# Rebar tying robot

**Who needs it and why**
- An equipment rental company hires out to slab contractors, whose crews tie thousands of crossings a day bent double.
- It wants a battery cart that rides on the top bars of a slab's mat and ties the crossings with two cordless tying tools from its hire fleet.
- 60 machines a year, at a middle price.

**Work**
- Two crossings tied every 3 s or faster at 150 mm pitch, allowing 0.7 s for the tie.
- 12 hours on a charge; slopes up to 5°.
- Stops before the mat ends. Stops on touching an obstacle ahead, over its full width, in both directions. Releasing the stop button must not restart it.

**The mat**
- Bars of 10 to 16 mm both ways, pitch 100 to 300 mm in steps of 25, set by the hirer's crew without tools.
- At least 25 mm of cover below the mat.
- Single bars lie up to 15 mm off their line. Laps of two bars occur, with one bar on its line.

**The tool, used unmodified and removable**
- 2.5 kg, nose down, at 45° to the bars.
- Handle 50 x 44 mm, with 101.6 mm between head and battery foot.
- Trigger travel 6 mm, up to 20 N. The jaw's side plates have free M3 threads.

**Carrying**
- Two people lift it: 50 kg at most with tools.
- At most 1,250 x 800 x 600 mm at its narrowest.

**Site**
- Open air, wet bars, cement dust. The cart's own electrics must survive a shower; the tools follow their own rules on rain.

**Maker**
- A small builder of special machines. Tooling must pay back at 60 machines a year, so large or hardened moulds are out. Assembly is by hand.

# The design

**What the mat asks**

The cart stands on bars that nobody laid to a machine's accuracy. At 15 mm off line each, two bars can stand 30 mm wrong to each other. Their tops are the road, and the cross bars begin only 10 mm lower on the thinnest mat. Below that mat, formwork lies 45 mm under the road. Everything that dips must respect those numbers.

Flanged wheels on both sides come first to mind. A groove of 40 mm leaves a 16 mm bar 12 mm of play each way, so two grooves absorb 24 mm of gauge error, not 30. The cart would climb. I guide on one side only: two flanged wheels follow the left bar, 460 mm apart, and the right side runs on plain rollers, 132 mm wide. The flanges reach 7 mm below the 106 mm tread, which leaves 3 mm over the cross bars of a 10 mm mat.

One tool on a cross-slide would save a lift. But each tie costs about 0.37 s down, 0.7 s tying and 0.37 s up, so two in turn take 2.9 s before the cart or slide has moved. Two tools work together instead, each with its own lift.

The tools must stand at 45°. Pointed inward, a battery's corner would reach 202 mm toward the middle, where only 150 mm exists. I point the batteries outward, one to the rear and one to the front. That makes the two side units one design turned half round, and the width about 704 mm.

**Changing the pitch**

A centre body carries battery, controls and bumpers. Each side unit, with its wheels, lift and half of the shell, slides on two 15 mm profile rails, 560 mm apart. Each jaw stands 150 to 300 mm from the middle in steps of 25, so a whole number of pitches always fits, and a bar lies under the cart's middle for the end detectors. A ball knob lifts a notched lever off its catch.

The centre frame is 20 mm slotted aluminium section, sawn and screwed; at 60 a year a welded frame would need a jig and straightening. Walls, tray and side plates are folded 5052 sheet. Decks and the lifts' plates are 6061, where threads and flat seats matter. The shell is vacuum-formed 3 mm ABS with 5° of draft, and one form serves both halves.

**Travel**

On 5° a 42 kg cart needs 42 x 9.81 x sin 5° = 36 N, or 1.9 N m at the 53 mm tread radius. A 50 W brushless gearmotor with a brake gives 0.16 x 30 x 2 x 0.85 = 8 N m at the wheels through a toothed belt. Both left wheels are driven. They carry about half the weight, so the slope asks a friction of only 0.17; moulded rubber treads provide the grip on wet steel. Top speed is 300° a second, or 0.28 m/s. The axles stand still, and sealed 6002 bearings sit in the wheels.

**Lifting and firing**

A carriage with tool and full reel weighs about 4.5 kg, or 44 N. A worm gearmotor gives 1.8 N m on a pinion of 20 mm pitch radius, so 90 N, and 140 N at its peak. A spur gearbox would let the tool sink when power goes; the worm holds it. The stroke is 80 mm on a profile rail.

A solenoid on each trigger would put another actuator and a moving cable on the carriage. I let the descent pull the trigger. A rocker behind the carriage meets a spring plunger 12 mm above the low stop and pushes a pin against the trigger. The trigger is home at 6 mm; from there the plunger gives, and the lift halts at 3 mm. The plunger's 30 N at the start exceeds the trigger's 20 N, so the trigger always moves first. The price is that the tool reports nothing: an empty reel goes unnoticed. The controller must therefore count ties and halt for a new reel, which isn't settled yet.

**Finding a bar that is off its line**

A powered cross axis would need a sensor for every bar. A passive cross-slide needs another rail under each lift, in the dust. I hang the lift like a gate on an upright shoulder screw, 242 mm behind the jaw. At 3.5° each way the jaw moves 242 x sin 3.5° = 14.8 mm.

Sintered PA12 guides on the tool's jaw have ramps that start 26 mm from the bar's middle and narrow to 17.5 mm. A 16 mm bar lying 15 mm off has its edge at 23 mm, so it meets the ramp and moves the jaw 5.5 mm. A lap with one bar on the line has its edge at 24 mm and also passes. But the left wheels set the cart's line, so the right jaw sees both bars' errors. The ramps catch a bar up to 20 mm off; at 30 mm the guide lands on it and the lift stalls. The crew must pull such a bar in, so on a stall the controller raises both lifts and then cuts the motors' supply by the stop relays; otherwise a jaw could come down on their hands. Two spring plungers centre the arm.

If the lift stalls on a bar, 140 N of motor and 44 N of weight push up at the jaw: 184 x 242 / 89 gives 500 N on each pivot bush, about 4.5 MPa on a 10 mm pin. PTFE-lined bronze takes that easily.

Along the travel nothing floats. A 16 mm cross bar must lie within 9.5 mm of the throat's middle, so three photoelectric sensors look down between the running bars: slow, stop, slow.

**Ends, obstacles and controls**

At each end an acetal roller rides on the middle bar, about 100 mm ahead of the axle. When the bar ends it drops and an inductive switch loses its arm. Stopping from 0.28 m/s at 1 m/s² takes 39 mm.

A rubber safety edge and a nylon feeler hoop guard each end. They lie in series with the stop button and two force-guided relays. Once dropped, the relays need Reset, and the cart then waits for Start.

The battery is 25.6 V and 18 Ah, or 461 Wh: 38 W on average over 12 hours. Sensors, gauge and lamp take about 5 W of that. The board sits in a bought IP66 box. Plugged cable loops with slack for 150 mm feed the side units, with 8 poles for a lift and 6 for travel, so they can't be swapped.

**Building and servicing it**

The centre frame goes together first, with tray, control box, top skin and battery. Each side unit is built on the bench, its lift as a sub-unit, and is screwed up onto the rail blocks. Then come detectors, bumpers, shells and tools. The belt comes off after its guard and the two inner cheeks. A hand screw frees the tool; the same cover opens for each new reel. Hatches bare the battery and the control box.

**Check against the brief**

- Pace: travel 0.54 s, lifts 0.74 s and tie 0.7 s make 2.0 s, leaving 1 s for ramps and settling. To be tested, with the stopping accuracy.
- 12 hours: to be tested.
- Slope: torque met, 1.9 N m needed of 8; grip on wet bars to be tested.
- Pitches: met, all nine steps from 100 to 300 mm, set by hand. At 100 mm a roller's end stands 12 mm from the next 16 mm bar, which can lie 30 mm nearer, or more with a lap. A rim as high as the flanges would climb it and lift the cart by 7 mm, so the rollers have none and ride over it. Their own bar stays on without rims: the roller's nearer end lies 52 mm from the line, against 30 mm of errors and 15 of a 10 mm bar's play in the left groove.
- Cover: met. The guides halt 40 mm below the bar tops, 43 on the stop, against 45 available. On 20 mm of cover they would just touch the formwork.
- Bars off line and laps: missed where the errors of both sides add up. One bar 15 mm off passes if the left wheels stray no more than 20 - 15 = 5 mm in their groove, one lap of running bars if no more than 2: beyond that the gate's turn narrows the throat below 32 mm. With both errors a lap's edge can lie 24 + 15 = 39 mm out, so the right jaw must float 39 - 17.5 = 21.5 mm. A gate swung that far turns by 5°, and its guides, which reach 35 mm along the bar, leave 35 - 2 x 35 x sin 5° = 29 mm for a lap of 32. The right lift therefore needs a cross-slide after all, in spite of the dust, and larger guides with ramps that start at 39 mm. The left wheels' stray in their groove comes on top; how much that is, and whether ramps that flat still move the jaw, has to be tested. A lap of 16 mm cross bars leaves the stop 1.5 mm each way, or 0.7 with the gate turned by 1.3° for a bar 15 mm off: to be tested, and the throat widened if the stop can't hold that. At the ends of its swing a guide passes the belt by little more than 1 mm, which I'll check on the first machine; if it rubs, the guide's back must be trimmed.
- Mass: met, with 50 kg allowed. The rating is 38.5 kg; my sum of the pieces is nearer 42, to be weighed.
- Size: met, about 1,100 x 704 x 515 mm of 1,250 x 800 x 600; 1,190 long with both hoops pressed outward and 715 wide with both lifts swung out.
- Stop at the mat's end: to be tested. The detector's roller reaches only 24.5 mm from the middle, so a 10 mm bar lying 30 mm out lets it drop and halts the cart in mid-mat; the roller must be wider.
- Contact over the full width: missed. The hoops span 581 mm, but the tools stand 704 mm wide, and 1,004 at the widest setting. A tool can thus hit someone's leg without stopping the cart. Each side unit needs its own feeler at both ends, in the stop loop, to close the gap from hoop to tool at every setting. How these feelers pass the bumper at the narrowest setting, and how their leads reach the stop loop, has to be worked out. Until then the crew must keep clear of the sides. The model below has neither these feelers nor the wider detector rollers nor the right lift's cross-slide and larger guides, and all of them hold up its release.
- No restart on release: met by the relay circuit.
- Shower: to be tested; many of the exposed electric parts, among them the motors, sensors, feeler switches, lamp, main switch and stop button, are listed without an IP class, and need one. Cement dust too: the lifts' open rails and racks may need covers. The tools still need their own cover.
- Tool: met; it is clamped by its 50 mm handle in a 50.4 mm seat, with 0.4 mm of play over the 101.6 mm, and the guides use the jaw's free threads.
- Price: not costed; nor is the payback of the shell's form and the treads' mould, which has to be worked out.

design.py (build123d, millimetres) builds the pieces and their assembly, and ends with product, the parts list, where each made piece names the folder of its shop programs. Its other words: bodies: what moves as one, the first standing still; joins: how the copies of a body hold; joints: a tree, each at 0 in the pose drawn; stops: copies that meet at the end of a range; couples: gears, screws, belts and cables; followers: pushed along until they touch; rolls: how it runs on the floor; springs: their two ends; cables: drawn only; order: each copy with the way it comes from, and how far; show: about six seconds of the product at work; along: threaded on before the wire is fixed; digs: goes into the ground; yearly: how many are made in a year; spec: the ratings, loads, sizes and flows of such a product; drives: what moves each axis; tools: tool points with their payload. Part 1 of 4:

FILE: design.py
"""Rebar tying robot: a battery cart that follows one bar of a slab's mat and lowers two cordless tools onto the crossings.

y runs along the bars, the lamp is at the front (+y), the driven wheels are on the left (-x). The two side units, and the
two ends, are alike and turned half round: each is drawn as the left or the front one.
"""
import functools
import math
from contextlib import contextmanager

from build123d import *


# ---- Axes
MAT_PITCH = 150
JAW_X, WHEEL_Y, AXLE_Z = MAT_PITCH, 230, 60  # at the narrowest setting
WIDTH_TRAVEL, WIDTH_STEP = 150, 25  # each side: the jaws stand 300 to 600 apart
STROKE, TOOL_ANGLE = 80, 45
RAISED = 40

# ---- Stock
THIN, SHEET, THICK, PLATE, SLAB = 1, 2, 3, 6, 8
CLEAR = {3: 3.4, 4: 4.5, 5: 5.5, 6: 6.6, 8: 8.4}  # ISO 273 clearance holes
PITCH = {3: 0.5, 4: 0.7, 5: 0.8, 6: 1, 8: 1.25, 10: 1.5}
CLINCH_HOLE, CLINCH_D = {4: 5.4, 5: 6.4}, {4: 7.9, 5: 8.7}
SINK_D, PIVOT_HOLE = 9, 6.05  # for ISO 10642 M4, and for shoulder screws of 6
KEYS = {8: (2, 1.2, 1, 14), 12: (4, 2.5, 1.8, 16)}  # DIN 6885 by shaft (width, depth in the shaft, depth in the hub, length)
KEY_PLAY = 0.04
WASHERS = {3: (3.2, 7, 0.5), 5: (5.3, 10, 1), 8: (8.4, 16, 1.6)}  # ISO 7089
HEAVY_WASHER = (5.3, 15, 2)  # DIN 7349 M5, which bridges the section's slot
DOWEL, DOWEL_PRESS, DOWEL_SLIP = (4, 8), 3.97, 4.05  # ISO 2338, and its holes
LEAD_IN = 0.5
CUT = Mode.SUBTRACT

# ---- Shell
SHELL_LENGTH, SHELL_WIDTH, SHELL_WALL, SHELL_GAP = 670, 536, 3, 6
SKIRT_Z, ROOF_Z, DRAFT = 118, 438, 5
LEAN, SLANT = math.tan(math.radians(DRAFT)), math.cos(math.radians(DRAFT))
SCALLOP_X, SCALLOP_R, SCALLOP_BLEND = 162, 165, 70
CORNER_CUT, CORNER_R, ROOF_R = 24, 22, 18
NECK_X, NECK_Z, NECK_R = 74, 252, 70  # the U that bares the band
ARCH = [(108, 108), (70, 134, 34), (55, 241, 9), (91, 241, 9), (91, 306, 9), (43, 308, 6), (32, 383, 16), (-68, 383, 16),
        (-80, 308, 6), (-162, 304, 10), (-162, 138, 24), (-184, 108)]  # y, z, radius
ROOF_SCREWS = [(-120, -150), (-120, 150)]
END_SCREW_X, END_SCREW_Z = -153, 155
VENT_AT, VENT_HOLE, VENT_D, VENT_HIGH = (-176, 224), 56, 92, 9  # a blind cap
VENT_CROWN = [(22, VENT_HIGH), (24, 7.5), (35, 7.5), (39, 3), (VENT_D / 2 - 1, 3), (VENT_D / 2, 2)]
VENT_FOOT = [(VENT_D / 2, 0), (27.5, 0), (27.5, -3), (24, -3), (24, 4)]

# ---- Frame of 20 x 20 slotted section
BAR, SLOT, LIP, BAR_CORE = 20, 6, 1.8, 4.2
BAR_SIDE = [(-9.4, 10), (-SLOT / 2, 10), (-SLOT / 2, 10 - LIP), (-5.5, 10 - LIP), (-5.5, 6.6), (-2.9, 4),
            (2.9, 4), (5.5, 6.6), (5.5, 10 - LIP), (SLOT / 2, 10 - LIP), (SLOT / 2, 10), (9.4, 10)]
BAR_SECTION = [p for x, y in [(1, 0), (0, -1), (-1, 0), (0, 1)] for p in [(u * x - v * y, u * y + v * x) for u, v in BAR_SIDE]]
CROSS_Y, CROSS_Z, CROSS_LENGTH = 280, 165, 490
POST_X, POST_LENGTH = 60, 240
FLOOR_Z = CROSS_Z + BAR / 2
POST_TOP = FLOOR_Z + POST_LENGTH
TOP_RAIL_LENGTH, END_TAP = 2 * CROSS_Y - BAR, 18
TIE_LENGTH = 2 * POST_X + BAR
GUSSET_HOLE = 13

# ---- MGN15 rails with long blocks
RAIL_W, RAIL_H, RAIL_PITCH, GUIDE_H = 15, 10, 40, 16
BLOCK_W, BLOCK_L, BLOCK_HOLES = 32, 59, [(a, b) for a in (-12.5, 12.5) for b in (-12.5, 12.5)]
BLOCK_TAP, STOP_D, STOP_H = 4, 12, 14
BLOCK_X = -49.5
WIDTH_RAIL_X, WIDTH_RAIL_L = BLOCK_X - WIDTH_TRAVEL / 2, 208
WIDTH_RAIL_HOLES = [k * RAIL_PITCH for k in range(-2, 3)]
WIDTH_STOPS = [BLOCK_X + (BLOCK_L + STOP_D) / 2, BLOCK_X - WIDTH_TRAVEL - (BLOCK_L + STOP_D) / 2]
NUT_BAR = (180, 8, 3)

# ---- Band, handles and controls
BAND_WIDTH, BAND_R, BAND_SKIRT_Y = 160, 28, 327
BAND_Z, BAND_FOOT_Z = POST_TOP + SLAB + SHEET, SKIRT_Z + 5
BAND_SCREWS, BAND_SCREW_Z = (-45, 45), 145
WINDOW = [(-50, 272, 6), (50, 272, 6), (50, 350, 6), (36, 368, 6), (-36, 368, 6), (-50, 350, 6)]  # x, z, radius
END_PLATE_X, END_PLATE_Z = 64, (256, 378)
END_PLATE_SCREWS = [(x, z) for x in (-57, 57) for z in (264, 370)]
MAIN_SWITCH, CHARGE_SOCKET = (24, 347), (-27, 308)
HANDLE_Y, HANDLE_D, HANDLE_H, HANDLE_R, HANDLE_TAP = 245, 10, 41, 15, 14
PANEL_X, PANEL_Y = 56, (-104, 94)
STOP_BUTTON = (20, 28)
CONTROLS = {"Start button": [(-22, 26)], "Reset button": [(38, 74)], "Jog button": [(-36, -84)], "Charge gauge": [(1, 76)],
            "Selector": [(-36, 68), (-14, -18), (22, -22), (0, -62)], "Pattern dial": [(37, -62)]}
SMALL_HOLE, LARGE_HOLE = 16.2, 22.3  # IEC 60947 panel holes
LAMP_Y, PLINTH_D, PLINTH_H = 165, 134, 24
PLINTH_POCKET, PLINTH_PCD, PLINTH_TAP = (40, 19), 70, 13
PLINTH_PROFILE = [(SMALL_HOLE / 2, 0), (PLINTH_D / 2, 0), (PLINTH_D / 2, 12, 8), (34, PLINTH_H, 20), (SMALL_HOLE / 2, PLINTH_H)]

# ---- Tray, walls, battery and board
TRAY_X, TRAY_Y, TRAY_DEEP, TONGUE_X = POST_X - BAR / 2, 258, 20, 28
TRAY_Z = FLOOR_Z + SHEET
TRAY_SCREWS = [(x, y) for x in (-15, 15) for y in (-CROSS_Y, CROSS_Y)]
WALL_X, WALL_Z, WALL_LIP = POST_X + BAR / 2, 158, 16
WALL_SCREWS = [(y, z) for y in (-CROSS_Y, CROSS_Y) for z in (225, 385)]
WALL_Y, HATCH_Y, HATCH_Z, HATCH_LAP = 268, (-258, -86), (180, 372), (5, 17)  # the left one bares the board, the right one the battery
HATCH_SCREWS = [(y, z) for y in (HATCH_Y[0] + 20, HATCH_Y[1] - 20) for z in (HATCH_Z[0] - 10, HATCH_Z[1] + 10)]
WALL_SOCKETS, SIDE_SOCKETS = {"lift": (-20, 370), "travel": (15, 370)}, {"lift": (-125, 340), "travel": (115, 340)}  # y, z; the right side has no travel drive
SOCKET_SIZE, SOCKET_THREAD, SOCKET_NECK, PLUG_L = 20, 8, 12, 42  # angled M16 sockets and their plugs
CONNECTORS = {"lift": ("Socket", "Plug", 8), "travel": ("Travel socket", "Travel plug", 6)}  # and their poles, which differ so that the loops can't be swapped
LAMP_HOLE, TRAY_HOLE, LANE_D, LANE_PCD = 26, 36, 4, 21  # for split grommets; the leads' plugs pass the bare holes
CLIP_X, CLIP_Y, CLIP_DROP, CLIP_BORE = -14, {"front": (70, 130, 196), "rear": (130, 196)}, 11, 10
BAND_CLIP_X, BAND_CLIP_Y = [18 * k for k in range(-2, 3)], -150  # they hold the panel's leads above the latch levers
BATTERY, BATTERY_Y, MAT_T = (100, 165, 185), 172, 5
BATTERY_PLUG_AT, BATTERY_PLUG, BATTERY_SOCKET = (-48, 35), (36, 22, 14), (28, 16, 6)  # on the face toward the hatch
MAT_X, MAT_SIZE = 31, (28, 160)
BOARD, BOARD_Y, BOARD_BOSS = (96, 170, 1.6), -165, (7, 6)
BOARD_HOLES = [(x, y) for x in (-42, 42) for y in (-79, 0, 79)]
BOX, BOX_WALL, BOX_CORNER, LID_H, LID_LAP = (120, 200, 75), 3, 14, 10, 2  # the board's sealed enclosure
BOX_RIM, BOX_TAP = BOX[2] - LID_H, 5.5
BOX_SEAL, SEAL_GROOVE = (1.8, 2), (2.8, 1.6)  # squeezed 20%
BOX_FEET, BOX_FOOT = [(x, y) for x in (-34, 34) for y in (-40, 40)], (10, 4)  # they lift it over the tray's clinch nuts
LID_SCREWS = [(a * (BOX[0] / 2 - 6), b * (BOX[1] / 2 - 6)) for a in (-1, 1) for b in (-1, 1)]
ENTRY_X, ENTRY_Z = 21.5, 40  # two split grommets in each end wall
BOX_Z = TRAY_Z + BOX_FOOT[1]
BOARD_Z = BOX_Z + BOX_WALL + BOARD_BOSS[1]
TRAY_GROMMET = (-25, -10)
EYE_X, EYE_Z, EYES, EYE_WEB_X, EYE_REACH = 45, 70, (-45, 0, 45), 23, 65  # slow, stop, slow
EYE_SCREWS = [(6, -20), (6, 40)]

# ---- Bumpers and feeler hoops
STAY_X, STAY_TONGUE, STAY_T = 134, 96, 4
BUMPER_X, BUMPER_Y, BUMPER_Z, BUMPER_DEEP = 277, (332, 365), 112, 28
STAY_SCREWS = [(x, CROSS_Y) for x in (-115, 115)]
BUMPER_LINE = 347  # of its screws and grommets
BUMPER_SCREWS = [(x, BUMPER_LINE) for x in (-120, 120)]
BUMPER_CLIP_Y, BUMPER_CLIP_X, BUMPER_HOLE_X, BUMPER_HOLE = 341, (80, 190), 240, 10  # the feelers' leads run under the bar and come up beside their switches
BUMPER_GROMMETS = [(x, BUMPER_LINE) for x in (-BUMPER_HOLE_X, BUMPER_HOLE_X)]
EDGE_SIZE, EDGE_SCREWS, EDGE_Z = (2 * BUMPER_X - 2, 22, 28), (-220, 0, 220), 96
HOOP_R, HOOP_D, HOOP_LEAN, HOOP_FOOT = 287, 7, 31.5, (373, 148)
HOOP_SIDE = (255, 50)  # radius and angle of the arcs that leave the sleeves
HOOP_CROWN = HOOP_SIDE[0] + (HOOP_R - HOOP_SIDE[0]) / math.cos(math.radians(HOOP_SIDE[1]))
SWITCH_SIZE, SWITCH_SCREWS, SWITCH_PIVOT = (20, 24, 80), (-58, -74), -8
SLEEVE_D, SLEEVE_FROM, SLEEVE_LENGTH, SLEEVE_BORE, SLEEVE_TAP = 12, 2, 62, 30, 14
HOOP_SWING, SLEEVE_SOCKET = 10, HOOP_D + 0.1

# ---- End detectors
DETECTOR_Y, DETECTOR_D, DETECTOR_W, DETECTOR_BORE, DETECTOR_EDGE = 328, 60, 49, 10.2, 1.5
ARM_PIVOT, ARM_SLOPE, ARM_X, ARM_W, ARM_TAIL = (272, 65), 32, 25, 28, 44
ARM_LENGTH = (DETECTOR_Y - ARM_PIVOT[0]) / math.cos(math.radians(ARM_SLOPE))
ARM_RANGE, ARM_PIN_R, ARM_SENSOR_R = (-25, 22), 18, 36  # 7 degrees up on a bar, 19 over a knot; the sensor loses the arm at -13
ARM_BUSH = (8, 10, 10)  # ISO 3547, on which the arm turns freely under its overhung roller
HANGER_X, HANGER_Y, STOP_PIN_HOLE, ARM_SENSOR_OUT = ARM_X - 1.8, (206, 256), 4.97, 1
HANGER_SCREWS = [(7, 214), (7, 230)]

# ---- Side unit
DECK_Z = CROSS_Z - BAR / 2 - GUIDE_H  # top face
SIDE_X, SIDE_Y, SIDE_Z, SIDE_R = -97, 258, (150, 355), 4  # inner face, and the radius of its bends
SIDE_OUT = SIDE_X - THICK
FOOT_Y, FOOT_X, TAB_W, TAB_X = 175, -126, 30, -134
REAR_FOOT_Y = 230  # the rear foot stops short of the swing stand
DECK_SCREWS_Y, FOOT_SCREW_X = (190, 242), -114
INNER_CHEEK, WHEEL_CHEEK, ROLLER_CHEEK = -69, -183, -204  # the faces that the axles butt on
CHEEK_FLANGE, CHEEK_SCREW = 25, 16
CHEEK = [(27, 80), (27, -22, 10), (15, -27, 6), (-18, -27, 8), (-55, 29, 10), (-55, 80)]  # about the axle
DECK = [(-210, FOOT_Y, 4), (SIDE_X, FOOT_Y, 3), (SIDE_X, 260, 5), (INNER_CHEEK - 4, 260, 5), (INNER_CHEEK - 4, FOOT_Y, 3), (-40, FOOT_Y, 4),
        (-40, 260, 4), (-20, 260, 4), (-20, 300, 4), (-172, 300, 4), (-172, 260, 8), (-210, 254, 4)]
DECK_WINDOW = ((-174, -124), (203, 231))
SIDE_WINDOWS = [((-222, -140), (178, 318)), ((90, 236), (272, 322))]  # they lighten it, behind the shell
TOOL_NOTCH, MOTOR_WINDOW = ((-24, 32), 218), ((-120, -76), (176, 224))  # in the side plate, for tool and lift motor as they float inward
BRACKET_W, BRACKET_SCREWS = 32, [(END_SCREW_X + dx, 284) for dx in (-8, 8)]

# ---- Wheels, on 15 mm axles in 6002 bearings
FLANGE_D, TREAD_D, TREAD_T, GROOVE_W, WHEEL_W = 120, 106, 4, 40, 58  # the groove takes bars of 10 to 16, single or lapped
TREAD_FLAT, TREAD_RISE = 8, 2  # the hollow tread leads the wheel to the middle of its bar or lap
BEARING, BEARING_PRESS = (15, 32, 9), 0.02  # 6002, in N7 seats
AXLE_D, AXLE_TAP, SPACER_D, BEARING_AT, WHEEL_BORE = 18, 16, 19, 7, 25
BEARING_FLOAT, SHOULDER_BACK = 0.3, 1  # the inner rings slide between spacer and shoulder, so that the end screws never load the balls
SPACER_L = BEARING_AT - BEARING_FLOAT
WHEEL_SPAN, ROLLER_SPAN = INNER_CHEEK - WHEEL_CHEEK, INNER_CHEEK - ROLLER_CHEEK
END_PLAY = 4
HUB_D, SEAT_D, PULLEY_W, PULLEY_PCD = 58, 40, 19, 49
RIM_GAP, RIM_W, ROLLER_WALL, DISC_SEAT, DISC_W, DISC_DEEP = 1.5, 3, 4, 99, 17.5, 16
ROLLER_L = ROLLER_SPAN - 2 * (RIM_GAP + RIM_W)

# ---- Travel drive: HTD 5M belt
WHEEL_TEETH, MOTOR_TEETH, BELT_W, BELT_T = 40, 20, 15, 1.8
PULLEY_X = INNER_CHEEK - BEARING_AT - PULLEY_W
MOTOR_AT, MOTOR_SIZE, MOTOR_PCD, MOTOR_PILOT, MOTOR_SHAFT = (205, 201), 80, 94, 34, 12
IDLER_AT, IDLER_D, IDLER_STUD, IDLER_SLOT = (148, 175), 28, 10, 28  # the slot takes belts of 1242 to 1259
GUARD_T, GUARD_X, GUARD_TAB = 1.5, PULLEY_X + PULLEY_W + 1.5, 264  # the face toward the pulleys
GUARD_RIM, GUARD_HEM = [(62, 157), (166, 242), (254, 242), (254, 143)], [(168, 143, 4), (155, 128, 6), (62, 128, 6)]  # y, z: the folded edges, and the open ones
GUARD_SCREWS = [(y, 256) for y in (185, 235)]

# ---- Width latch
LATCH_Y, LATCH_Z, LATCH_X, LATCH_SWING = 70, 276, -118, 12
KNOB_X, KNOB_D, LEVER_H, NOTCH = -225, 32, 18, (4, 4)
CATCH_X = -WALL_X - THIN - THICK / 2
CATCH_POST_Y, CATCH_POST_FOOT, CATCH_POST_SCREW = LATCH_Y - BAR, WALL_Z + 2, 167
CATCH_POST_LENGTH = POST_TOP - BAR - CATCH_POST_FOOT
CATCH_SCREWS = [(CATCH_POST_Y, z) for z in (238, 260)]
LEVER_STOP_Z = LATCH_Z + LEVER_H / 2 / math.cos(math.radians(LATCH_SWING)) + (SIDE_X - LATCH_X) * math.tan(math.radians(LATCH_SWING))
LATCH_SCREWS = [(42, 240), (42, 284)]
SPRING_X, SPRING_D, SPRING_WIRE, SPRING_L, SPRING_FREE = -140, 12, 1.2, 24, 32
LEVER_SLOTS = {LATCH_Y: 8, -LATCH_Y: 20}  # in a wall: for its own lever, and for the other's tail, which can stray 7 to either side

# ---- Lift. Its own axes: x from the jaw to the battery, y to the back, z from the crossing; the carriage as lowered
LIFT_Z = 2  # on the low stop, the nose stands 5 over the running bar and the jaw reaches 7 under a crossing of 16 + 16
HALT = 3  # the low switch halts the lift so far above that stop
LIFT_FACE, LIFT_X, LIFT_HEIGHT = 64, (46, 172), (102, 292)
CARRIAGE_BACK = LIFT_FACE - GUIDE_H
CARRIAGE_FACE = CARRIAGE_BACK - PLATE
CARRIAGE = [(28, 108, 6), (160, 108, 4), (160, 208, 4), (76, 208, 6), (28, 150, 10)]
GUIDE_X, BLOCK_Z, LIFT_RAIL_L = 95, 160, 138
LIFT_RAIL_Z = BLOCK_Z + STROKE / 2
LIFT_RAIL_HOLES = [(k - 1.5) * RAIL_PITCH for k in range(4)]
RAIL_DOWELS = [(GUIDE_X - (RAIL_W + DOWEL[0]) / 2, LIFT_RAIL_Z + z) for z in LIFT_RAIL_HOLES[::3]]  # the rail's datum
MODULE, PINION_TEETH, BACKLASH, PINION_W, PINION_HUB, PINION_L, PINION_BORE = 1, 40, 0.1, 8, 20, 18, 8
PINION_AT, PINION_Y, PINION_SCREW = (145, 198), 50, 11.5
RACK_BACK, RACK_W, RACK_Z = 114, 10, (112, 208)
RACK_LINE = PINION_AT[0] - MODULE * PINION_TEETH / 2
RACK_SCREWS = [(119, 128), (119, 188)]
WORM_SCREWS = [(PINION_AT[0] + dx, PINION_AT[1] + dz) for dx in (-30, 10) for dz in (-14, 14)]
LIFT_SENSORS = [(120, RACK_Z[0] + HALT - 1), (120, RACK_Z[1] + STROKE - 6)]  # the rack comes before the low one only once the trigger is home
LIFT_SENSOR_OUT = GUIDE_H - RACK_W - 1  # set 1 from the rack's back
LIFT_STOPS = [(GUIDE_X, BLOCK_Z - (BLOCK_L + STOP_D) / 2), (GUIDE_X, BLOCK_Z + STROKE + (BLOCK_L + STOP_D) / 2)]

# ---- Firing: a bushed rocker behind the carriage meets a spring plunger at the end of the descent
TRIGGER_TRAVEL, OVERTRAVEL = 6, 6  # the tool ties at 5; the trigger is home 6 above the low stop, and from there the plunger gives
ROCKER_PIVOT, ROCKER_ARM, ROCKER_W, ROCKER_T = (37, 124.5), 32, 16, 12
ROCKER_FACE = CARRIAGE_BACK + 0.5
BUSH, BUSH_PLAY, PRESS_FIT = (8, 10, 15), 0.02, 0.03  # ISO 3547
PIN_X, PIN_D, PIN_L, PIN_SEAT = ROCKER_PIVOT[0] + ROCKER_ARM, 8, 58, 7
PLUNGER_D, PLUNGER_NOSE, PLUNGER_GUIDE = 10, 4.5, 10
FIRING, CENTRING = (35, 10), (25, 5)  # spring plungers: length and stroke
PLUNGER_TIP = ROCKER_PIVOT[1] - ROCKER_W / 2 + TRIGGER_TRAVEL + OVERTRAVEL
STOP_BLOCK = (30, 15, 12)
PLUNGER_Y = LIFT_FACE - STOP_BLOCK[1] / 2
STOP_BLOCK_SCREWS = [(PIN_X + x, LIFT_HEIGHT[0] + STOP_BLOCK[2] / 2) for x in (-11, 11)]

# ---- Float: each lift swings like a gate about an upright pivot behind its jaw, which so follows the bar 15 to either side; two plungers centre it
SWING_AT, SWING, SWING_T = (-140, -DECK_SCREWS_Y[1]), 3.5, 16  # in the side unit's axes; degrees each way; thickness of arm and stand
SWING_PIN, SWING_BUSH, SWING_PLAY = (10, 120), (12, 12, 18, 1), 0.4  # ISO 7379; ISO 3547 with flange: outside, length, flange and its thickness
STAND_FOOT, STAND_W, STAND_LUG, STAND_X = 13, 20, 17, (-208, -152)  # the ends of its foot and of its lug
SWING_Z, SWING_H = DECK_Z + STAND_FOOT + WASHERS[8][2] + SWING_BUSH[3], 100  # the arm's underside, and its height
LUG_Z = SWING_Z + SWING_H + SWING_BUSH[3] + SWING_PLAY
STAND_DECK_SCREWS = [(x, SWING_AT[1]) for x in (-160, -202)]
STAND_SIDE_SCREWS = [(SWING_AT[1], z) for z in (170, 215, 260)]
KNUCKLE, KNUCKLE_H, FORK_DEEP, FORK_GAP, SWING_WINDOW = 10, 22, 38, 44, 30  # the arm forks round the lift motor
SWING_SCREWS, SWING_DOWELS = (7, 93), (17, 83)  # above the arm's underside
FLOAT_R, FLOAT_BLOCK, FLOAT_FLOOR, FLOAT_SCREWS, CENTRING_Z = 62, (50, 20, 36), 9, (-7, 7), 26
FLOAT_GAP = SWING_T / math.cos(math.radians(SWING)) + (2 * FLOAT_R + FLOAT_BLOCK[1]) * math.tan(math.radians(SWING))  # between the block's ears, which are the stops

# ---- Tool holder: the tool lies between the saddle's end, at its battery foot, and the top's horn, at its head
GRIP_Z, GRIP_H, GRIP_W, TOOL_PLAY = 168, 50, 44, 0.2  # the tool's handle
TOOL_FOOT_X, TOOL_FOOT_W, TOOL_HEAD_X = 166, 62, 64.4
SADDLE_X, SADDLE_BACK_X, SADDLE_Z, SADDLE_LEAD = (88, TOOL_FOOT_X - TOOL_PLAY), (76, 174), (122, 200), 1
SADDLE_REST = TOOL_FOOT_W / 2 + TOOL_PLAY  # behind the foot, so that the tool can't roll
SADDLE_SCREWS, SADDLE_BORE = [(GUIDE_X + 4, GRIP_Z - 8), (148, GRIP_Z - 8)], (9.5, 5.2)
SADDLE_DOWELS, SADDLE_WINDOW = [(95, 190), (150, 132)], (30, (124, GRIP_Z - 2))
TOP_SCREWS = [(x, 33) for x in (82, 108, 134, 160)]
HOLDER_X, PAD_T, PAD_SQUEEZE, PAD_SIZE = (86, 162), 12, 1.5, (60, 16)  # 50 Shore A, about 350 N
COVER_BACK = SADDLE_FRONT = PAD_SQUEEZE - GRIP_W / 2 - PAD_T  # the cover lands on the saddle with the pad squeezed
HAND_SCREW, LEDGE_Z, SKIRT_Y, SKIRT_LOW = (120, 133), 119, -61, 80
HAND_SCREW_L, HAND_SCREW_LIFT, RETAINER_HOLE, INSERT = 6.5, 7, 9, (10, 10)  # its thread, and how far it draws back
HINGE_X, HINGE_L, HINGE_SCREWS, HINGE_REACH, COVER_SWING = 117, 50, (-15, 15), (13, 17), 100
HINGE_AT = (COVER_BACK - SHEET - 3, SADDLE_Z[1] + SHEET + 3)
JAW_W, JAW_SCREWS = 10, [(39, -2), (39, -14)]  # the screws of the jaw's side plates, outside the wire's track
TOOL_ROWS = [(14, -32, 38, 24), (40, -36, 48, 29), (80, -33, 52, 32), (130, -27, 52, 32), (180, -22, 60, 32), (235, -16, 68, 33), (266, -12, 70, 32)]
REEL_AT, REEL_D = (133, 63), 100

# ---- Jaw guides: round-nosed forks in opposite corners of the crossing, each with a ramp square to either bar; they push the floating tool over a bar up to 20 off its line
THROAT, REACH = 17.5, 26  # from a bar's middle to the faces and to the ramps' ends; the throat takes a lap of two bars of 16
FORK_TOP, FORK_KNEE, FORK_TIP = 10, -18, -38
FORK_W, FORK_BACK, FORK_NOSE, FORK_ROUND = 25, 50, 8, 12  # the round back passes the belt as the tool floats inward
FORK_SINK = (6.2, 2)
FORK_SLOT, JAW_BACK = JAW_W + 0.2, 46  # its back bears on the jaw's, so that the screws carry no side load


# ---- Features
def at_x(x):
    """Sketch in y, z; depth along +x."""
    return Plane.YZ.offset(x)


def at_y(y):
    """Sketch in x, z; depth along -y."""
    return Plane.XZ.offset(-y)


def at_z(z):
    return Plane.XY.offset(z)


def outline(points):
    """A face through corners (u, v), or (u, v, radius) where they are rounded."""
    corners, edges = [], []
    for before, here, after in zip([points[-1], *points], points, [*points[1:], points[0]]):
        p, r = Vector(*here[:2]), here[2] if len(here) > 2 else 0
        a, b = (Vector(*before[:2]) - p).normalized(), (Vector(*after[:2]) - p).normalized()
        half = math.radians(a.get_angle(b)) / 2
        corners.append((p + a * (r / math.tan(half)), p + (a + b).normalized() * (r / math.sin(half) - r), p + b * (r / math.tan(half))) if r else (p, p, p))
    for (a, middle, b), (c, _, _) in zip(corners, [*corners[1:], corners[0]]):
        if (a - b).length > 1e-6:
            edges.append(Edge.make_three_point_arc(a, middle, b))
        if (b - c).length > 1e-6:
            edges.append(Edge.make_line(b, c))
    return Face(Wire(edges))


def oblong(u, v, r=0):
    """Corners of a rectangle over two spans; a single number is a size about 0."""
    (u0, u1), (v0, v1) = [s if isinstance(s, tuple) else (-s / 2, s / 2) for s in (u, v)]
    return [(u0, v0, r), (u1, v0, r), (u1, v1, r), (u0, v1, r)]


def about(middle, size):
    return (middle - size / 2, middle + size / 2)


def circle_of(count, d, start=0):
    return [(d / 2 * math.cos(a), d / 2 * math.sin(a)) for a in (math.radians(start + k * 360 / count) for k in range(count))]


def hexagon(across):
    return circle_of(6, across / math.cos(math.pi / 6))


def bent(line, t, r=None):
    """Corners of the section of a bent sheet, from its middle line; r is the inside radius."""
    r, points = r or t, [Vector(*p) for p in line]
    ways = [(b - a).normalized() for a, b in zip(points, points[1:])]
    sides = {1: [], -1: []}
    for p, a, b in zip(points, [ways[0], *ways], [*ways, ways[-1]]):
        left, turn = Vector(-a.Y - b.Y, a.X + b.X) / (1 + a.dot(b)), a.cross(b).Z
        for side, corners in sides.items():
            q = p + left * (side * t / 2)
            corners.append((q.X, q.Y, 0 if abs(turn) < 1e-9 else r if turn * side > 0 else r + t))
    return sides[1] + sides[-1][::-1]


def prism(plane, points, depth, mode=Mode.ADD):
    extrude(plane * outline(points), abs(depth), dir=plane.z_dir * math.copysign(1, depth), mode=mode)


def pegs(d, plane, points, depth, mode=Mode.ADD):
    discs = [plane * Face(Wire.make_circle(d / 2, Plane((*p, 0)))) for p in points]
    extrude(discs, abs(depth), dir=plane.z_dir * math.copysign(1, depth), mode=mode)


def holes(d, plane, points, depth):
    pegs(d, plane, points, depth, CUT)


def countersinks(plane, points, d=SINK_D):
    """For M4 heads, or as a bore's lead-in; sunk against the plane's normal."""
    with Locations([plane.location * Pos(*p) for p in points]):
        Cone(0, d / 2, d / 2, align=(Align.CENTER, Align.CENTER, Align.MAX), mode=CUT)


def turned(profile, mode=Mode.ADD):
    """A body about z from corners (radius, z)."""
    revolve(Plane.XZ * outline(profile), Axis.Z, mode=mode)


def leaning(skirt_y, z, end=1):
    """The plane of an end wall that leans in by the draft, with its origin at height z and its normal outward."""
    return Plane((0, end * (skirt_y - (z - SKIRT_Z) * LEAN), z), (-end, 0, 0), (0, end, LEAN))


def on_end(points):
    """Places (x, z) on the rear wall of the band, in the plane leaning(..., SKIRT_Z, -1)."""
    return [(p[0], (p[1] - SKIRT_Z) / SLANT, *p[2:]) for p in points]


def keyway(d, length):
    """Through a hub on a shaft of d, toward +x."""
    prism(at_z(0), oblong((0, d / 2 + KEYS[d][2]), KEYS[d][0] + KEY_PLAY), length, CUT)


def pulley_d(teeth):
    """Over the tips of an HTD 5M pulley."""
    return teeth * 5 / math.pi - 1.14


def on_arm(reach):
    """y, z of a place on the detector arm's middle line."""
    return (ARM_PIVOT[0] + reach * math.cos(math.radians(ARM_SLOPE)), ARM_PIVOT[1] - reach * math.sin(math.radians(ARM_SLOPE)))


def on_feeler(reach):
    """y, z of a place along a feeler's leg."""
    return (HOOP_FOOT[0] + reach * math.sin(math.radians(HOOP_LEAN)), HOOP_FOOT[1] + reach * math.cos(math.radians(HOOP_LEAN)))


LIFT = Pos(-JAW_X, 0, LIFT_Z) * Rot(0, 0, 180 + TOOL_ANGLE)
SWING_FRAME = Pos(*SWING_AT) * Rot(0, 0, 180 + TOOL_ANGLE)  # on the pivot, turned like the lift
SWING_U, SWING_V, _ = (LIFT.inverse() * SWING_FRAME).position  # the pivot in the lift's axes
FLOAT_PLACE = SWING_FRAME * Pos(0, -FLOAT_R, DECK_Z)
BAND_REAR = leaning(BAND_SKIRT_Y, SKIRT_Z, -1)
STAY_SKIRT_Y = BAND_SKIRT_Y - SHEET / SLANT
BRACKET_SKIRT_Y = SHELL_LENGTH / 2 - SHELL_WALL / SLANT


# ---- Skin
def shell_section(z, wall):
    """The plan of both shell halves at height z: a box with cut corners and a scallop in each side."""
    inset = (z - SKIRT_Z) * LEAN + wall / SLANT
    x, y, r = SHELL_WIDTH / 2 - inset, SHELL_LENGTH / 2 - inset, SCALLOP_R + inset
    apex, cut = SCALLOP_X + SCALLOP_R - r * math.sqrt(2), CORNER_CUT - wall * (2 - math.sqrt(2))
    corner, blend = CORNER_R - wall, SCALLOP_BLEND - wall
    side = [(x - cut, -y, corner), (x, cut - y, corner), (x, apex - x, blend), (apex, 0, r), (x, x - apex, blend), (x, y - cut, corner), (x - cut, y, corner)]
    return at_z(z) * outline(side + [(-u, -v, radius) for u, v, radius in side])


@functools.cache
def shell_body(wall, bottom):
    with BuildPart() as body:
        loft([shell_section(bottom, wall), shell_section(ROOF_Z - wall, wall)], ruled=True)
        fillet(body.faces().sort_by(Axis.Z)[-1].edges(), ROOF_R - wall)
    return body.part


NECK = [(-SHELL_GAP / 2, SKIRT_Z - 10), (-SHELL_GAP / 2, NECK_Z), (-NECK_X, NECK_Z, NECK_R), (-NECK_X, ROOF_Z + 10)]


def make_shell():
    outside, inside = shell_body(0, SKIRT_Z), shell_body(SHELL_WALL, SKIRT_Z - 5)
    with BuildPart() as shell:
        add(outside)
        add(inside, mode=CUT)
        prism(at_y(SHELL_LENGTH), NECK + [(SHELL_WIDTH, ROOF_Z + 10), (SHELL_WIDTH, SKIRT_Z - 10)], 2 * SHELL_LENGTH, CUT)
        prism(at_x(-SHELL_WIDTH), ARCH, SHELL_WIDTH, CUT)
        holes(VENT_HOLE, at_z(ROOF_Z), [VENT_AT], -2 * SHELL_WALL)
        holes(CLEAR[6], at_z(ROOF_Z), ROOF_SCREWS, -2 * SHELL_WALL)
        for end in (1, -1):
            holes(CLEAR[6], leaning(SHELL_LENGTH / 2, END_SCREW_Z, end).offset(1), [(-end * END_SCREW_X, 0)], -2 * SHELL_WALL)
    return shell.part


def make_vent_cap():
    with BuildPart() as cap:
        turned([(0, VENT_HIGH), *VENT_CROWN, *VENT_FOOT, (0, VENT_FOOT[-1][1])])
    return cap.part


def panel_holes(z, depth):
    holes(SMALL_HOLE, at_z(z), [p for places in CONTROLS.values() for p in places], depth)
    holes(LARGE_HOLE, at_z(z), [STOP_BUTTON], depth)


PLINTH_SCREWS = circle_of(3, PLINTH_PCD, 90)
BAND_PLINTH_SCREWS = [(x, LAMP_Y + y) for x, y in PLINTH_SCREWS]


def make_band():
    foot, top = BAND_SKIRT_Y - SHEET / 2 / SLANT, BAND_Z - SHEET / 2
    foot, shoulder = [foot - (z - SKIRT_Z) * LEAN for z in (BAND_FOOT_Z, top)]
    with BuildPart() as band:
        prism(at_x(-BAND_WIDTH / 2), bent([(-foot, BAND_FOOT_Z), (-shoulder, top), (shoulder, top), (foot, BAND_FOOT_Z)], SHEET, BAND_R), BAND_WIDTH)
        panel_holes(BAND_Z, -SHEET)
        holes(LAMP_HOLE, at_z(BAND_Z), [(0, LAMP_Y)], -SHEET)
        holes(CLEAR[4], at_z(BAND_Z), BAND_PLINTH_SCREWS, -SHEET)
        holes(CLEAR[5], at_z(BAND_Z), [(x, y) for x in (-POST_X, POST_X) for y in (-HANDLE_Y, HANDLE_Y)], -SHEET)
        prism(BAND_REAR, on_end(WINDOW), -SHEET, CUT)
        holes(CLEAR[4], BAND_REAR, on_end(END_PLATE_SCREWS), -SHEET)
        for end in (1, -1):
            holes(CLEAR[4], leaning(BAND_SKIRT_Y, BAND_SCREW_Z, end), [(x, 0) for x in BAND_SCREWS], -SHEET)
    return band.part


def make_panel():
    with BuildPart() as panel:
        prism(at_z(0), oblong(2 * PANEL_X, PANEL_Y, 5), THIN)
        panel_holes(0, THIN)
    return panel.part


def make_end_plate():
    with BuildPart() as plate:
        prism(at_z(0), on_end(oblong(2 * END_PLATE_X, END_PLATE_Z, 4)), SHEET)
        holes(CLINCH_HOLE[4], at_z(0), on_end(END_PLATE_SCREWS), SHEET)
        holes(LARGE_HOLE, at_z(0), on_end([MAIN_SWITCH, CHARGE_SOCKET]), SHEET)
    return plate.part


def make_handle():
    with BuildPart() as handle:
        with BuildLine(Plane.XZ) as path:
            FilletPolyline((-POST_X, 0), (-POST_X, HANDLE_H), (POST_X, HANDLE_H), (POST_X, 0), radius=HANDLE_R)
        with BuildSketch(Plane((-POST_X, 0, 0))):
            Circle(HANDLE_D / 2)
        sweep(path=path.wire())
        holes(5, at_z(0), [(-POST_X, 0), (POST_X, 0)], HANDLE_TAP)
    return handle.part


def make_lamp_plinth():
    with BuildPart() as plinth:
        turned(PLINTH_PROFILE)
        holes(PLINTH_POCKET[0], at_z(0), [(0, 0)], PLINTH_POCKET[1])
        holes(4, at_z(0), PLINTH_SCREWS, PLINTH_TAP)
    return plinth.part


# ---- Frame
def slotted_bar(length):
    prism(at_z(0), BAR_SECTION, length)
    holes(BAR_CORE, at_z(0), [(0, 0)], length)


def make_cross_member():
    with BuildPart() as bar:
        slotted_bar(CROSS_LENGTH)
    return bar.part


def make_post():
    with BuildPart() as post:
        slotted_bar(POST_LENGTH)
        holes(CLEAR[5], at_y(BAR / 2), [(0, POST_LENGTH - BAR / 2)], BAR)
    return post.part


TOP_RAIL_HOLES = [z for y in (HANDLE_Y, CATCH_POST_Y) for z in about(TOP_RAIL_LENGTH / 2, 2 * y)]


def make_top_rail():
    with BuildPart() as rail:
        slotted_bar(TOP_RAIL_LENGTH)
        holes(5, at_z(0), [(0, 0)], END_TAP)
        holes(5, at_z(TOP_RAIL_LENGTH), [(0, 0)], -END_TAP)
        holes(CLEAR[5], at_y(BAR / 2), [(0, z) for z in TOP_RAIL_HOLES], BAR)
    return rail.part


def make_catch_post():
    """Takes the width latch's load into the top rail and the tray."""
    with BuildPart() as post:
        slotted_bar(CATCH_POST_LENGTH)
        holes(5, at_z(CATCH_POST_LENGTH), [(0, 0)], -END_TAP)
        holes(CLEAR[5], at_x(-BAR / 2), [(0, CATCH_POST_SCREW - CATCH_POST_FOOT)], BAR)
    return post.part


def make_top_tie():
    with BuildPart() as tie:
        prism(at_z(0), oblong(TIE_LENGTH, BAR), SLAB)
        holes(CLEAR[5], at_z(0), [(-POST_X, 0), (POST_X, 0)], SLAB)
    return tie.part


def make_nut_bar():
    with BuildPart() as bar:
        prism(at_z(0), oblong(*NUT_BAR[:2]), NUT_BAR[2])
        holes(3, at_z(0), [(x, 0) for x in WIDTH_RAIL_HOLES], NUT_BAR[2])
    return bar.part


def both_ends(points):
    return points + [(-x, -y) for x, y in points]


BOARD_SCREWS, BOX_SCREWS = [[(x, BOARD_Y + y) for x, y in points] for points in (BOARD_HOLES, BOX_FEET)]
NINE_LANES = [(*p, LANE_D) for p in circle_of(9, LANE_PCD)]
SEVEN_LANES = [(*p, d) for p, d in zip(circle_of(7, LANE_PCD), (5, *[LANE_D] * 6))]
POWER_LANES = [(*p, d) for p, d in zip(circle_of(5, LANE_PCD - 3, 54), (LANE_D, LANE_D, 7, 7, 7))]
ENTRIES = {"sensors": ("Nine-lead grommet", -1, 1, NINE_LANES), "power": ("Power grommet", 1, 1, POWER_LANES),
           "panel": ("Nine-lead grommet", -1, -1, NINE_LANES), "switches": ("Seven-lead grommet", 1, -1, SEVEN_LANES)}  # piece, side, end, lanes


def make_tray():
    x, z, end = TRAY_X - SHEET / 2, SHEET / 2, CROSS_Y + BAR / 2
    with BuildPart() as tray:
        prism(at_y(TRAY_Y), bent([(-x, SHEET - TRAY_DEEP), (-x, z), (x, z), (x, SHEET - TRAY_DEEP)], SHEET), 2 * TRAY_Y)
        prism(at_z(0), oblong(2 * TONGUE_X, 2 * end, 3), SHEET)
        holes(CLEAR[4], at_z(0), TRAY_SCREWS + BOX_SCREWS, SHEET)
        holes(CLINCH_HOLE[4], at_z(0), both_ends(HANGER_SCREWS) + EYE_SCREWS, SHEET)
        holes(TRAY_HOLE, at_z(0), [TRAY_GROMMET], SHEET)
        for hand in (1, -1):
            holes(CLINCH_HOLE[5], at_x(-hand * TRAY_X), [(hand * CATCH_POST_Y, CATCH_POST_SCREW - FLOOR_Z)], hand * SHEET)
    return tray.part


def make_wall():
    """Closes the side of the centre body."""
    x, z, end = -THIN / 2, WALL_Z + THIN / 2, CROSS_Y + BAR / 2
    with BuildPart() as wall:
        prism(at_y(WALL_Y), bent([(WALL_LIP, z), (x, z), (x, POST_TOP)], THIN), 2 * WALL_Y)
        prism(at_x(0), oblong(2 * end, (FLOOR_Z + BAR + 2, POST_TOP), 3), -THIN)
        holes(CLEAR[4], at_x(0), WALL_SCREWS, -THIN)
        holes(CLEAR[5], at_x(0), [*CATCH_SCREWS, (CATCH_POST_Y, CATCH_POST_SCREW)], -THIN)
        holes(CLINCH_HOLE[4], at_x(0), HATCH_SCREWS, -THIN)
        prism(at_x(0), oblong(HATCH_Y, HATCH_Z, 3), -THIN, CUT)
        holes(SMALL_HOLE, at_x(0), WALL_SOCKETS.values(), -THIN)
        for y, wide in LEVER_SLOTS.items():
            prism(at_x(0), oblong(about(y, wide), (LATCH_Z - 14, LATCH_Z + 56), 3), -THIN, CUT)
    return wall.part


def make_hatch():
    with BuildPart() as hatch:
        prism(at_z(0), oblong(*[(a - lap, b + lap) for (a, b), lap in zip((HATCH_Y, HATCH_Z), HATCH_LAP)], 5), THIN)
        holes(CLEAR[4], at_z(0), HATCH_SCREWS, THIN)
    return hatch.part


def make_battery_mat():
    with BuildPart() as mat:
        prism(at_z(0), oblong(*MAT_SIZE, 3), MAT_T)
    return mat.part


def make_controller():
    with BuildPart() as board:
        prism(at_z(0), oblong(*BOARD[:2], 3), BOARD[2])
        holes(3.2, at_z(0), BOARD_HOLES, BOARD[2])
    return board.part


def make_eye_bracket():
    """Carries the three cross-bar sensors in slots, between the running bars."""
    top, low = FLOOR_Z - SHEET / 2, EYE_Z + SHEET / 2
    with BuildPart() as bracket:
        prism(at_y(EYE_REACH), bent([(-4, top), (EYE_WEB_X, top), (EYE_WEB_X, low), (EYE_X + 14, low)], SHEET), 2 * EYE_REACH)
        prism(at_x(-5), oblong((-EYE_REACH, -36), (EYE_Z + 30, FLOOR_Z)), 40, CUT)
        holes(CLEAR[4], at_z(FLOOR_Z), EYE_SCREWS, -SHEET)
        for y in EYES:
            prism(at_z(EYE_Z), oblong(about(EYE_X, 12.4), about(y, 24), 6.2), SHEET, CUT)
    return bracket.part


# ---- Bumpers, feelers and end detectors
def make_stay():
    """Carries the bumper and the band's end from the cross member."""
    top, low, skirt = FLOOR_Z + STAY_T / 2, BUMPER_Z + STAY_T / 2, STAY_SKIRT_Y - STAY_T / 2 / SLANT
    line = [(CROSS_Y - BAR / 2, top), *[(skirt - (z - SKIRT_Z) * LEAN, z) for z in (top, low)], (BUMPER_Y[1] - 8, low)]
    with BuildPart() as stay:
        prism(at_x(-STAY_X), bent(line, STAY_T, 5), 2 * STAY_X)
        fillet(stay.edges().filter_by(Axis.Z).group_by(Axis.Y)[-1], 6)
        prism(at_z(FLOOR_Z), oblong(2 * STAY_TONGUE, (CROSS_Y - BAR, CROSS_Y + 16), 4), STAY_T, CUT)
        holes(CLEAR[5], at_z(FLOOR_Z), STAY_SCREWS, STAY_T)
        holes(CLEAR[5], at_z(BUMPER_Z), BUMPER_SCREWS, STAY_T)
        holes(CLINCH_HOLE[4], leaning(BAND_SKIRT_Y, BAND_SCREW_Z), [(x, 0) for x in BAND_SCREWS], -SHEET - STAY_T - 1)
    return stay.part


def make_bumper_bar():
    (back, front), top, x = BUMPER_Y, BUMPER_Z - SHEET / 2, BUMPER_X - SHEET / 2
    tab_low, tab_front = on_feeler(SWITCH_SCREWS[1])[1] - 9, front - 7
    with BuildPart() as bar:
        prism(at_x(7 - BUMPER_X), bent([(back, top), (front - SHEET / 2, top), (front - SHEET / 2, BUMPER_Z - BUMPER_DEEP)], SHEET), 2 * BUMPER_X - 14)
        prism(at_y(tab_front), bent([(-x, tab_low), (-x, top), (x, top), (x, tab_low)], SHEET), tab_front - back)
        for side in (1, -1):
            prism(at_x(side * BUMPER_X), oblong((back - 6, tab_front), (tab_low, BUMPER_Z - 14), 0), -side * SHEET)
            holes(CLEAR[4], at_x(side * BUMPER_X), [on_feeler(s) for s in SWITCH_SCREWS], -side * SHEET)
        holes(CLINCH_HOLE[5], at_z(BUMPER_Z), BUMPER_SCREWS, -SHEET)
        holes(BUMPER_HOLE, at_z(BUMPER_Z), BUMPER_GROMMETS, -SHEET)
        holes(CLEAR[4], at_y(front), [(x, EDGE_Z) for x in EDGE_SCREWS], SHEET)
    return bar.part


def make_feeler_guard():
    """A channel over the feeler switch; x points outward, z along the hoop's leg."""
    x, y, length = (SWITCH_SIZE[0] + SHEET) / 2, SWITCH_SIZE[1] / 2 + 2.5, SWITCH_SIZE[2] + 2
    with BuildPart() as guard:
        prism(at_z(0), bent([(-6, -y), (x, -y), (x, y), (-6, y)], SHEET), -length)
        holes(CLEAR[4], at_x(x - SHEET), [(0, s) for s in SWITCH_SCREWS], 2 * SHEET)
    return guard.part


def make_feeler_sleeve():
    r = SLEEVE_D / 2
    with BuildPart() as sleeve:
        turned([(0, 0), (r - 0.5, 0), (r, 0.5), (r, SLEEVE_LENGTH - 0.5), (r - 0.5, SLEEVE_LENGTH), (0, SLEEVE_LENGTH)])
        holes(6, at_z(0), [(0, 0)], SLEEVE_TAP)
        holes(SLEEVE_SOCKET, at_z(SLEEVE_LENGTH), [(0, 0)], -SLEEVE_BORE)
        countersinks(at_z(SLEEVE_LENGTH), [(0, 0)], SLEEVE_SOCKET + 2 * LEAD_IN)
    return sleeve.part


def make_hoop():
    with BuildPart() as hoop:
        with BuildLine() as path:
            run = Line((-HOOP_R, -SLEEVE_BORE), (-HOOP_R, 0))
            for radius, angle in (HOOP_SIDE, (HOOP_CROWN, 180 - 2 * HOOP_SIDE[1]), HOOP_SIDE):
                run = JernArc(run @ 1, run % 1, radius, -angle)
            Line((HOOP_R, 0), (HOOP_R, -SLEEVE_BORE))
        with BuildSketch(Plane((-HOOP_R, -SLEEVE_BORE, 0), z_dir=(0, 1, 0))):
            Circle(HOOP_D / 2)
        sweep(path=path.wire())
    return hoop.part

def make_hanger():
    """Carries a detector's pivot, stop pin and sensor under the tray."""
    (back, front), x, (y, z) = HANGER_Y, HANGER_X - THICK / 2, ARM_PIVOT
    with BuildPart() as hanger:
        prism(at_y(front), bent([(-2, FLOOR_Z - THICK / 2), (x, FLOOR_Z - THICK / 2), (x, z + 40)], THICK), front - back)
        prism(at_x(HANGER_X), [(back, z + 42), (back + 24, z + 6, 8), (y, z - 16, 10), (y + 16, z + 6, 10), (front, z + 36, 8), (front, z + 42)], -THICK)
        holes(CLEAR[4], at_z(FLOOR_Z), HANGER_SCREWS, -THICK)
        for d, reach in ((PIVOT_HOLE, 0), (STOP_PIN_HOLE, -ARM_PIN_R), (8, -ARM_SENSOR_R)):
            holes(d, at_x(HANGER_X), [on_arm(reach)], -THICK)
    return hanger.part


ARM_OUTLINE = [(-ARM_TAIL, -4, 4), (-ARM_PIN_R, -ARM_W / 2 - 2, 12), (ARM_LENGTH + 10, -10, 9), (ARM_LENGTH + 10, 10, 9), (6 - ARM_TAIL, 20, 6)]
ARM_SLOT_W = 5.8


def arm_slot():
    """The stop pin's track in the arm: its ends set the range."""
    play = math.degrees((ARM_SLOT_W - 5) / 2 / ARM_PIN_R)
    with BuildSketch() as slot:
        SlotArc(Edge.make_circle(ARM_PIN_R, start_angle=180 - ARM_RANGE[1] + play, end_angle=180 - ARM_RANGE[0] - play), ARM_SLOT_W)
    return slot.face()


def make_detector_arm():
    slot = arm_slot()
    with BuildPart() as arm:
        prism(at_z(0), ARM_OUTLINE, SLAB)
        holes(ARM_BUSH[1], at_z(0), [(0, 0)], SLAB)
        holes(8, at_z(0), [(ARM_LENGTH, 0)], SLAB)
        extrude(slot, SLAB, dir=(0, 0, 1), mode=CUT)
    return arm.part


def make_detector_roller():
    r, bore, edge = DETECTOR_D / 2, DETECTOR_BORE / 2, DETECTOR_EDGE
    with BuildPart() as roller:
        turned([(bore, 0), (r - edge, 0), (r, edge), (r, DETECTOR_W - edge), (r - edge, DETECTOR_W), (bore, DETECTOR_W)])
    return roller.part


# ---- Side unit
DECK_TAPS = [(x, y) for x in (FOOT_SCREW_X, INNER_CHEEK + CHEEK_SCREW, WHEEL_CHEEK - THICK + CHEEK_SCREW, ROLLER_CHEEK - THICK + CHEEK_SCREW) for y in DECK_SCREWS_Y]
FLOAT_DECK_SCREWS = [tuple((FLOAT_PLACE * Pos(x, 0)).position)[:2] for x in FLOAT_SCREWS]
DECK_TAPS += [(x, -y) for x, y in STAND_DECK_SCREWS + FLOAT_DECK_SCREWS]
DECK_BLOCK_SCREWS = [(BLOCK_X + a, CROSS_Y + b) for a, b in BLOCK_HOLES]


def make_deck():
    """Joins a wheel's cheeks, the side plate and the lift's stand to a width block; the belt passes through its notch."""
    with BuildPart() as deck:
        prism(at_z(-SLAB / 2), DECK, SLAB)
        holes(5, at_z(-SLAB / 2), DECK_TAPS + BRACKET_SCREWS, SLAB)
        holes(CLEAR[3], at_z(-SLAB / 2), DECK_BLOCK_SCREWS, SLAB)
        prism(at_z(-SLAB / 2), oblong(*DECK_WINDOW, 8), SLAB, CUT)
    return deck.part


MOTOR_SCREWS = [(MOTOR_AT[0] + a, MOTOR_AT[1] + b) for a, b in circle_of(4, MOTOR_PCD, 45)]
FOOT_SCREWS = {1: [(FOOT_SCREW_X, y) for y in DECK_SCREWS_Y], -1: [(FOOT_SCREW_X, -DECK_SCREWS_Y[0])]}  # by end


def make_side_plate():
    x, web, foot, lip = -THICK / 2, at_x(0), DECK_Z + THICK / 2, ROOF_Z - SHELL_WALL - THICK / 2
    (low, top), heel = SIDE_Z, DECK_Z + THICK + SIDE_R
    end = [(FOOT_Y, low, 3), (FOOT_Y, heel), (SIDE_Y, heel), (SIDE_Y, top, 10)]
    (rear, front), high = TOOL_NOTCH
    with BuildPart() as plate:
        prism(web, end + [(-p[0], *p[1:]) for p in end[::-1]] + [(rear, low, 3), (rear, high, 20), (front, high, 20), (front, low, 3)], -THICK)
        for window in (MOTOR_WINDOW, *SIDE_WINDOWS):
            prism(web, oblong(*window, 12), -THICK, CUT)
        for y, length in ((SIDE_Y, SIDE_Y - FOOT_Y), (-FOOT_Y, REAR_FOOT_Y - FOOT_Y)):
            prism(at_y(y), bent([(FOOT_X - SIDE_X, foot), (x, foot), (x, low)], THICK, SIDE_R), length)
        for _, y in ROOF_SCREWS:
            prism(at_y(y + TAB_W / 2), bent([(x, top), (x, lip), (TAB_X - SIDE_X, lip)], THICK, SIDE_R), TAB_W)
        holes(CLEAR[5], at_z(DECK_Z), [(u - SIDE_X, y) for u, y in FOOT_SCREWS[1] + FOOT_SCREWS[-1]], THICK)
        holes(CLINCH_HOLE[5], at_z(ROOF_Z), [(u - SIDE_X, y) for u, y in ROOF_SCREWS], -8)
        holes(CLINCH_HOLE[4], web, GUARD_SCREWS, -THICK)
        holes(CLEAR[5], web, STAND_SIDE_SCREWS + LATCH_SCREWS, -THICK)
        holes(CLEAR[6], web, MOTOR_SCREWS, -THICK)
        holes(MOTOR_PILOT + 0.4, web, [MOTOR_AT], -THICK)
        holes(SMALL_HOLE, web, SIDE_SOCKETS.values(), -THICK)
        prism(web, oblong(about(IDLER_AT[0], CLEAR[8]), about(IDLER_AT[1], CLEAR[8] + IDLER_SLOT), CLEAR[8] / 2), -THICK, CUT)
        prism(web, oblong(about(LATCH_Y, 7), (LATCH_Z - 14, LEVER_STOP_Z), 1), -THICK, CUT)
    return plate.part


def make_belt_guard():
    """A hood over the motor's pulley, the idler and the deck's notch, which the width setting bares."""
    x, rim = GUARD_X + GUARD_T / 2, 1.5 * GUARD_T
    with BuildPart() as guard:
        prism(at_x(GUARD_X), GUARD_RIM + GUARD_HEM, GUARD_T)
        for a, b in zip(GUARD_RIM, GUARD_RIM[1:]):
            run = Vector(0, *b) - Vector(0, *a)
            tab = [(SIDE_X + GUARD_T / 2, rim), (SIDE_X + GUARD_T / 2, GUARD_TAB - a[1])] if a[1] == b[1] else [(SIDE_X + LEAD_IN, rim)]
            prism(Plane((0, *b), (1, 0, 0), -run), bent([(x, -1), (x, rim), *tab], GUARD_T), run.length)
        holes(CLEAR[4], at_x(SIDE_X), GUARD_SCREWS, GUARD_T)
    return guard.part


def cheek(hand):
    """About the axle, on the face that looks outward."""
    top = DECK_Z - SLAB - AXLE_Z
    with BuildPart() as part:
        prism(at_y(60), bent([(THICK / 2, -40), (THICK / 2, top - THICK / 2), (CHEEK_FLANGE, top - THICK / 2)], THICK), 120)
        prism(at_x(0), [(hand * p[0], *p[1:]) for p in CHEEK], CHEEK_FLANGE, Mode.INTERSECT)
        holes(CLEAR[6], at_x(0), [(0, 0)], THICK)
        holes(CLEAR[5], at_z(top), [(CHEEK_SCREW, hand * (y - WHEEL_Y)) for y in DECK_SCREWS_Y], -THICK)
    return part.part


def make_front_cheek():
    return cheek(1)


def make_rear_cheek():
    return cheek(-1)


def make_shell_bracket():
    low, high, skirt = DECK_Z - SLAB - SHEET / 2, END_SCREW_Z + 11, BRACKET_SKIRT_Y - SHEET / 2 / SLANT
    with BuildPart() as bracket:
        prism(at_x(-BRACKET_W / 2), bent([(BRACKET_SCREWS[0][1] - 10, low), *[(skirt - (z - SKIRT_Z) * LEAN, z) for z in (low, high)]], SHEET), BRACKET_W)
        holes(CLEAR[5], at_z(DECK_Z - SLAB), [(x - END_SCREW_X, y) for x, y in BRACKET_SCREWS], -SHEET)
        holes(CLINCH_HOLE[5], leaning(SHELL_LENGTH / 2, END_SCREW_Z), [(0, 0)], -SHELL_WALL - SHEET - 1)
    return bracket.part


# ---- Wheels: z runs along the axle from the outer cheek
HUB_END = WHEEL_SPAN - BEARING_AT
SEAT_FROM = HUB_END - PULLEY_W
GROOVE_Z = about(END_PLAY + WHEEL_W / 2, GROOVE_W)
PULLEY_TAP, WHEEL_DISH = 12, ((20, 46), WHEEL_W - 6)
TREAD_FACE = [(TREAD_D / 2 + TREAD_RISE, GROOVE_Z[0]), *[(TREAD_D / 2, z) for z in about(sum(GROOVE_Z) / 2, TREAD_FLAT)], (TREAD_D / 2 + TREAD_RISE, GROOVE_Z[1])]


def wheel_rim():
    (a, b), flange, tread = GROOVE_Z, FLANGE_D / 2, TREAD_D / 2
    return [(flange - 1, END_PLAY), (flange, END_PLAY + 1), (flange, END_PLAY + 4), TREAD_FACE[0], (tread - TREAD_T, a),
            (tread - TREAD_T, b), TREAD_FACE[-1], (flange, END_PLAY + WHEEL_W - 4), (flange, END_PLAY + WHEEL_W - 1), (flange - 1, END_PLAY + WHEEL_W)]


def bearing_seat(mouth, floor):
    """Corners of a seat with its lead-in, from the mouth inward."""
    r, lead = (BEARING[1] - BEARING_PRESS) / 2, math.copysign(0.5, floor - mouth)
    return [(r + 0.5, mouth), (r, mouth + lead), (r, floor), (WHEEL_BORE / 2, floor)]


WHEEL_HUB = [(HUB_D / 2, END_PLAY + WHEEL_W), (HUB_D / 2, SEAT_FROM), (SEAT_D / 2, SEAT_FROM), (SEAT_D / 2, HUB_END - 0.5), (SEAT_D / 2 - 0.5, HUB_END)]


def make_flanged_wheel():
    with BuildPart() as wheel:
        turned(wheel_rim() + WHEEL_HUB + bearing_seat(HUB_END, HUB_END - BEARING[2]) + bearing_seat(END_PLAY, BEARING_AT + BEARING[2])[::-1])
        turned(oblong(WHEEL_DISH[0], (END_PLAY, END_PLAY + WHEEL_DISH[1])), CUT)
        holes(4, at_z(SEAT_FROM), circle_of(3, PULLEY_PCD), -PULLEY_TAP)
    return wheel.part


def make_tread():
    with BuildPart() as tread:
        turned(TREAD_FACE + [(TREAD_D / 2 - TREAD_T, z) for z in GROOVE_Z[::-1]])
    return tread.part


ROLLER_BORE = [(DISC_SEAT / 2 + 0.5, 0), (DISC_SEAT / 2, 0.5), (DISC_SEAT / 2, DISC_DEEP), (TREAD_D / 2 - ROLLER_WALL, DISC_DEEP)]


def make_roller_tube():
    """As large as the wheels' tread, so that both jaws stand equally high over the mat."""
    with BuildPart() as tube:
        turned([(TREAD_D / 2, ROLLER_L), (TREAD_D / 2, 0)] + ROLLER_BORE + [(r, ROLLER_L - z) for r, z in ROLLER_BORE[::-1]])
    return tube.part


DISC_PRESS, DISC_WEB = 0.1, 4
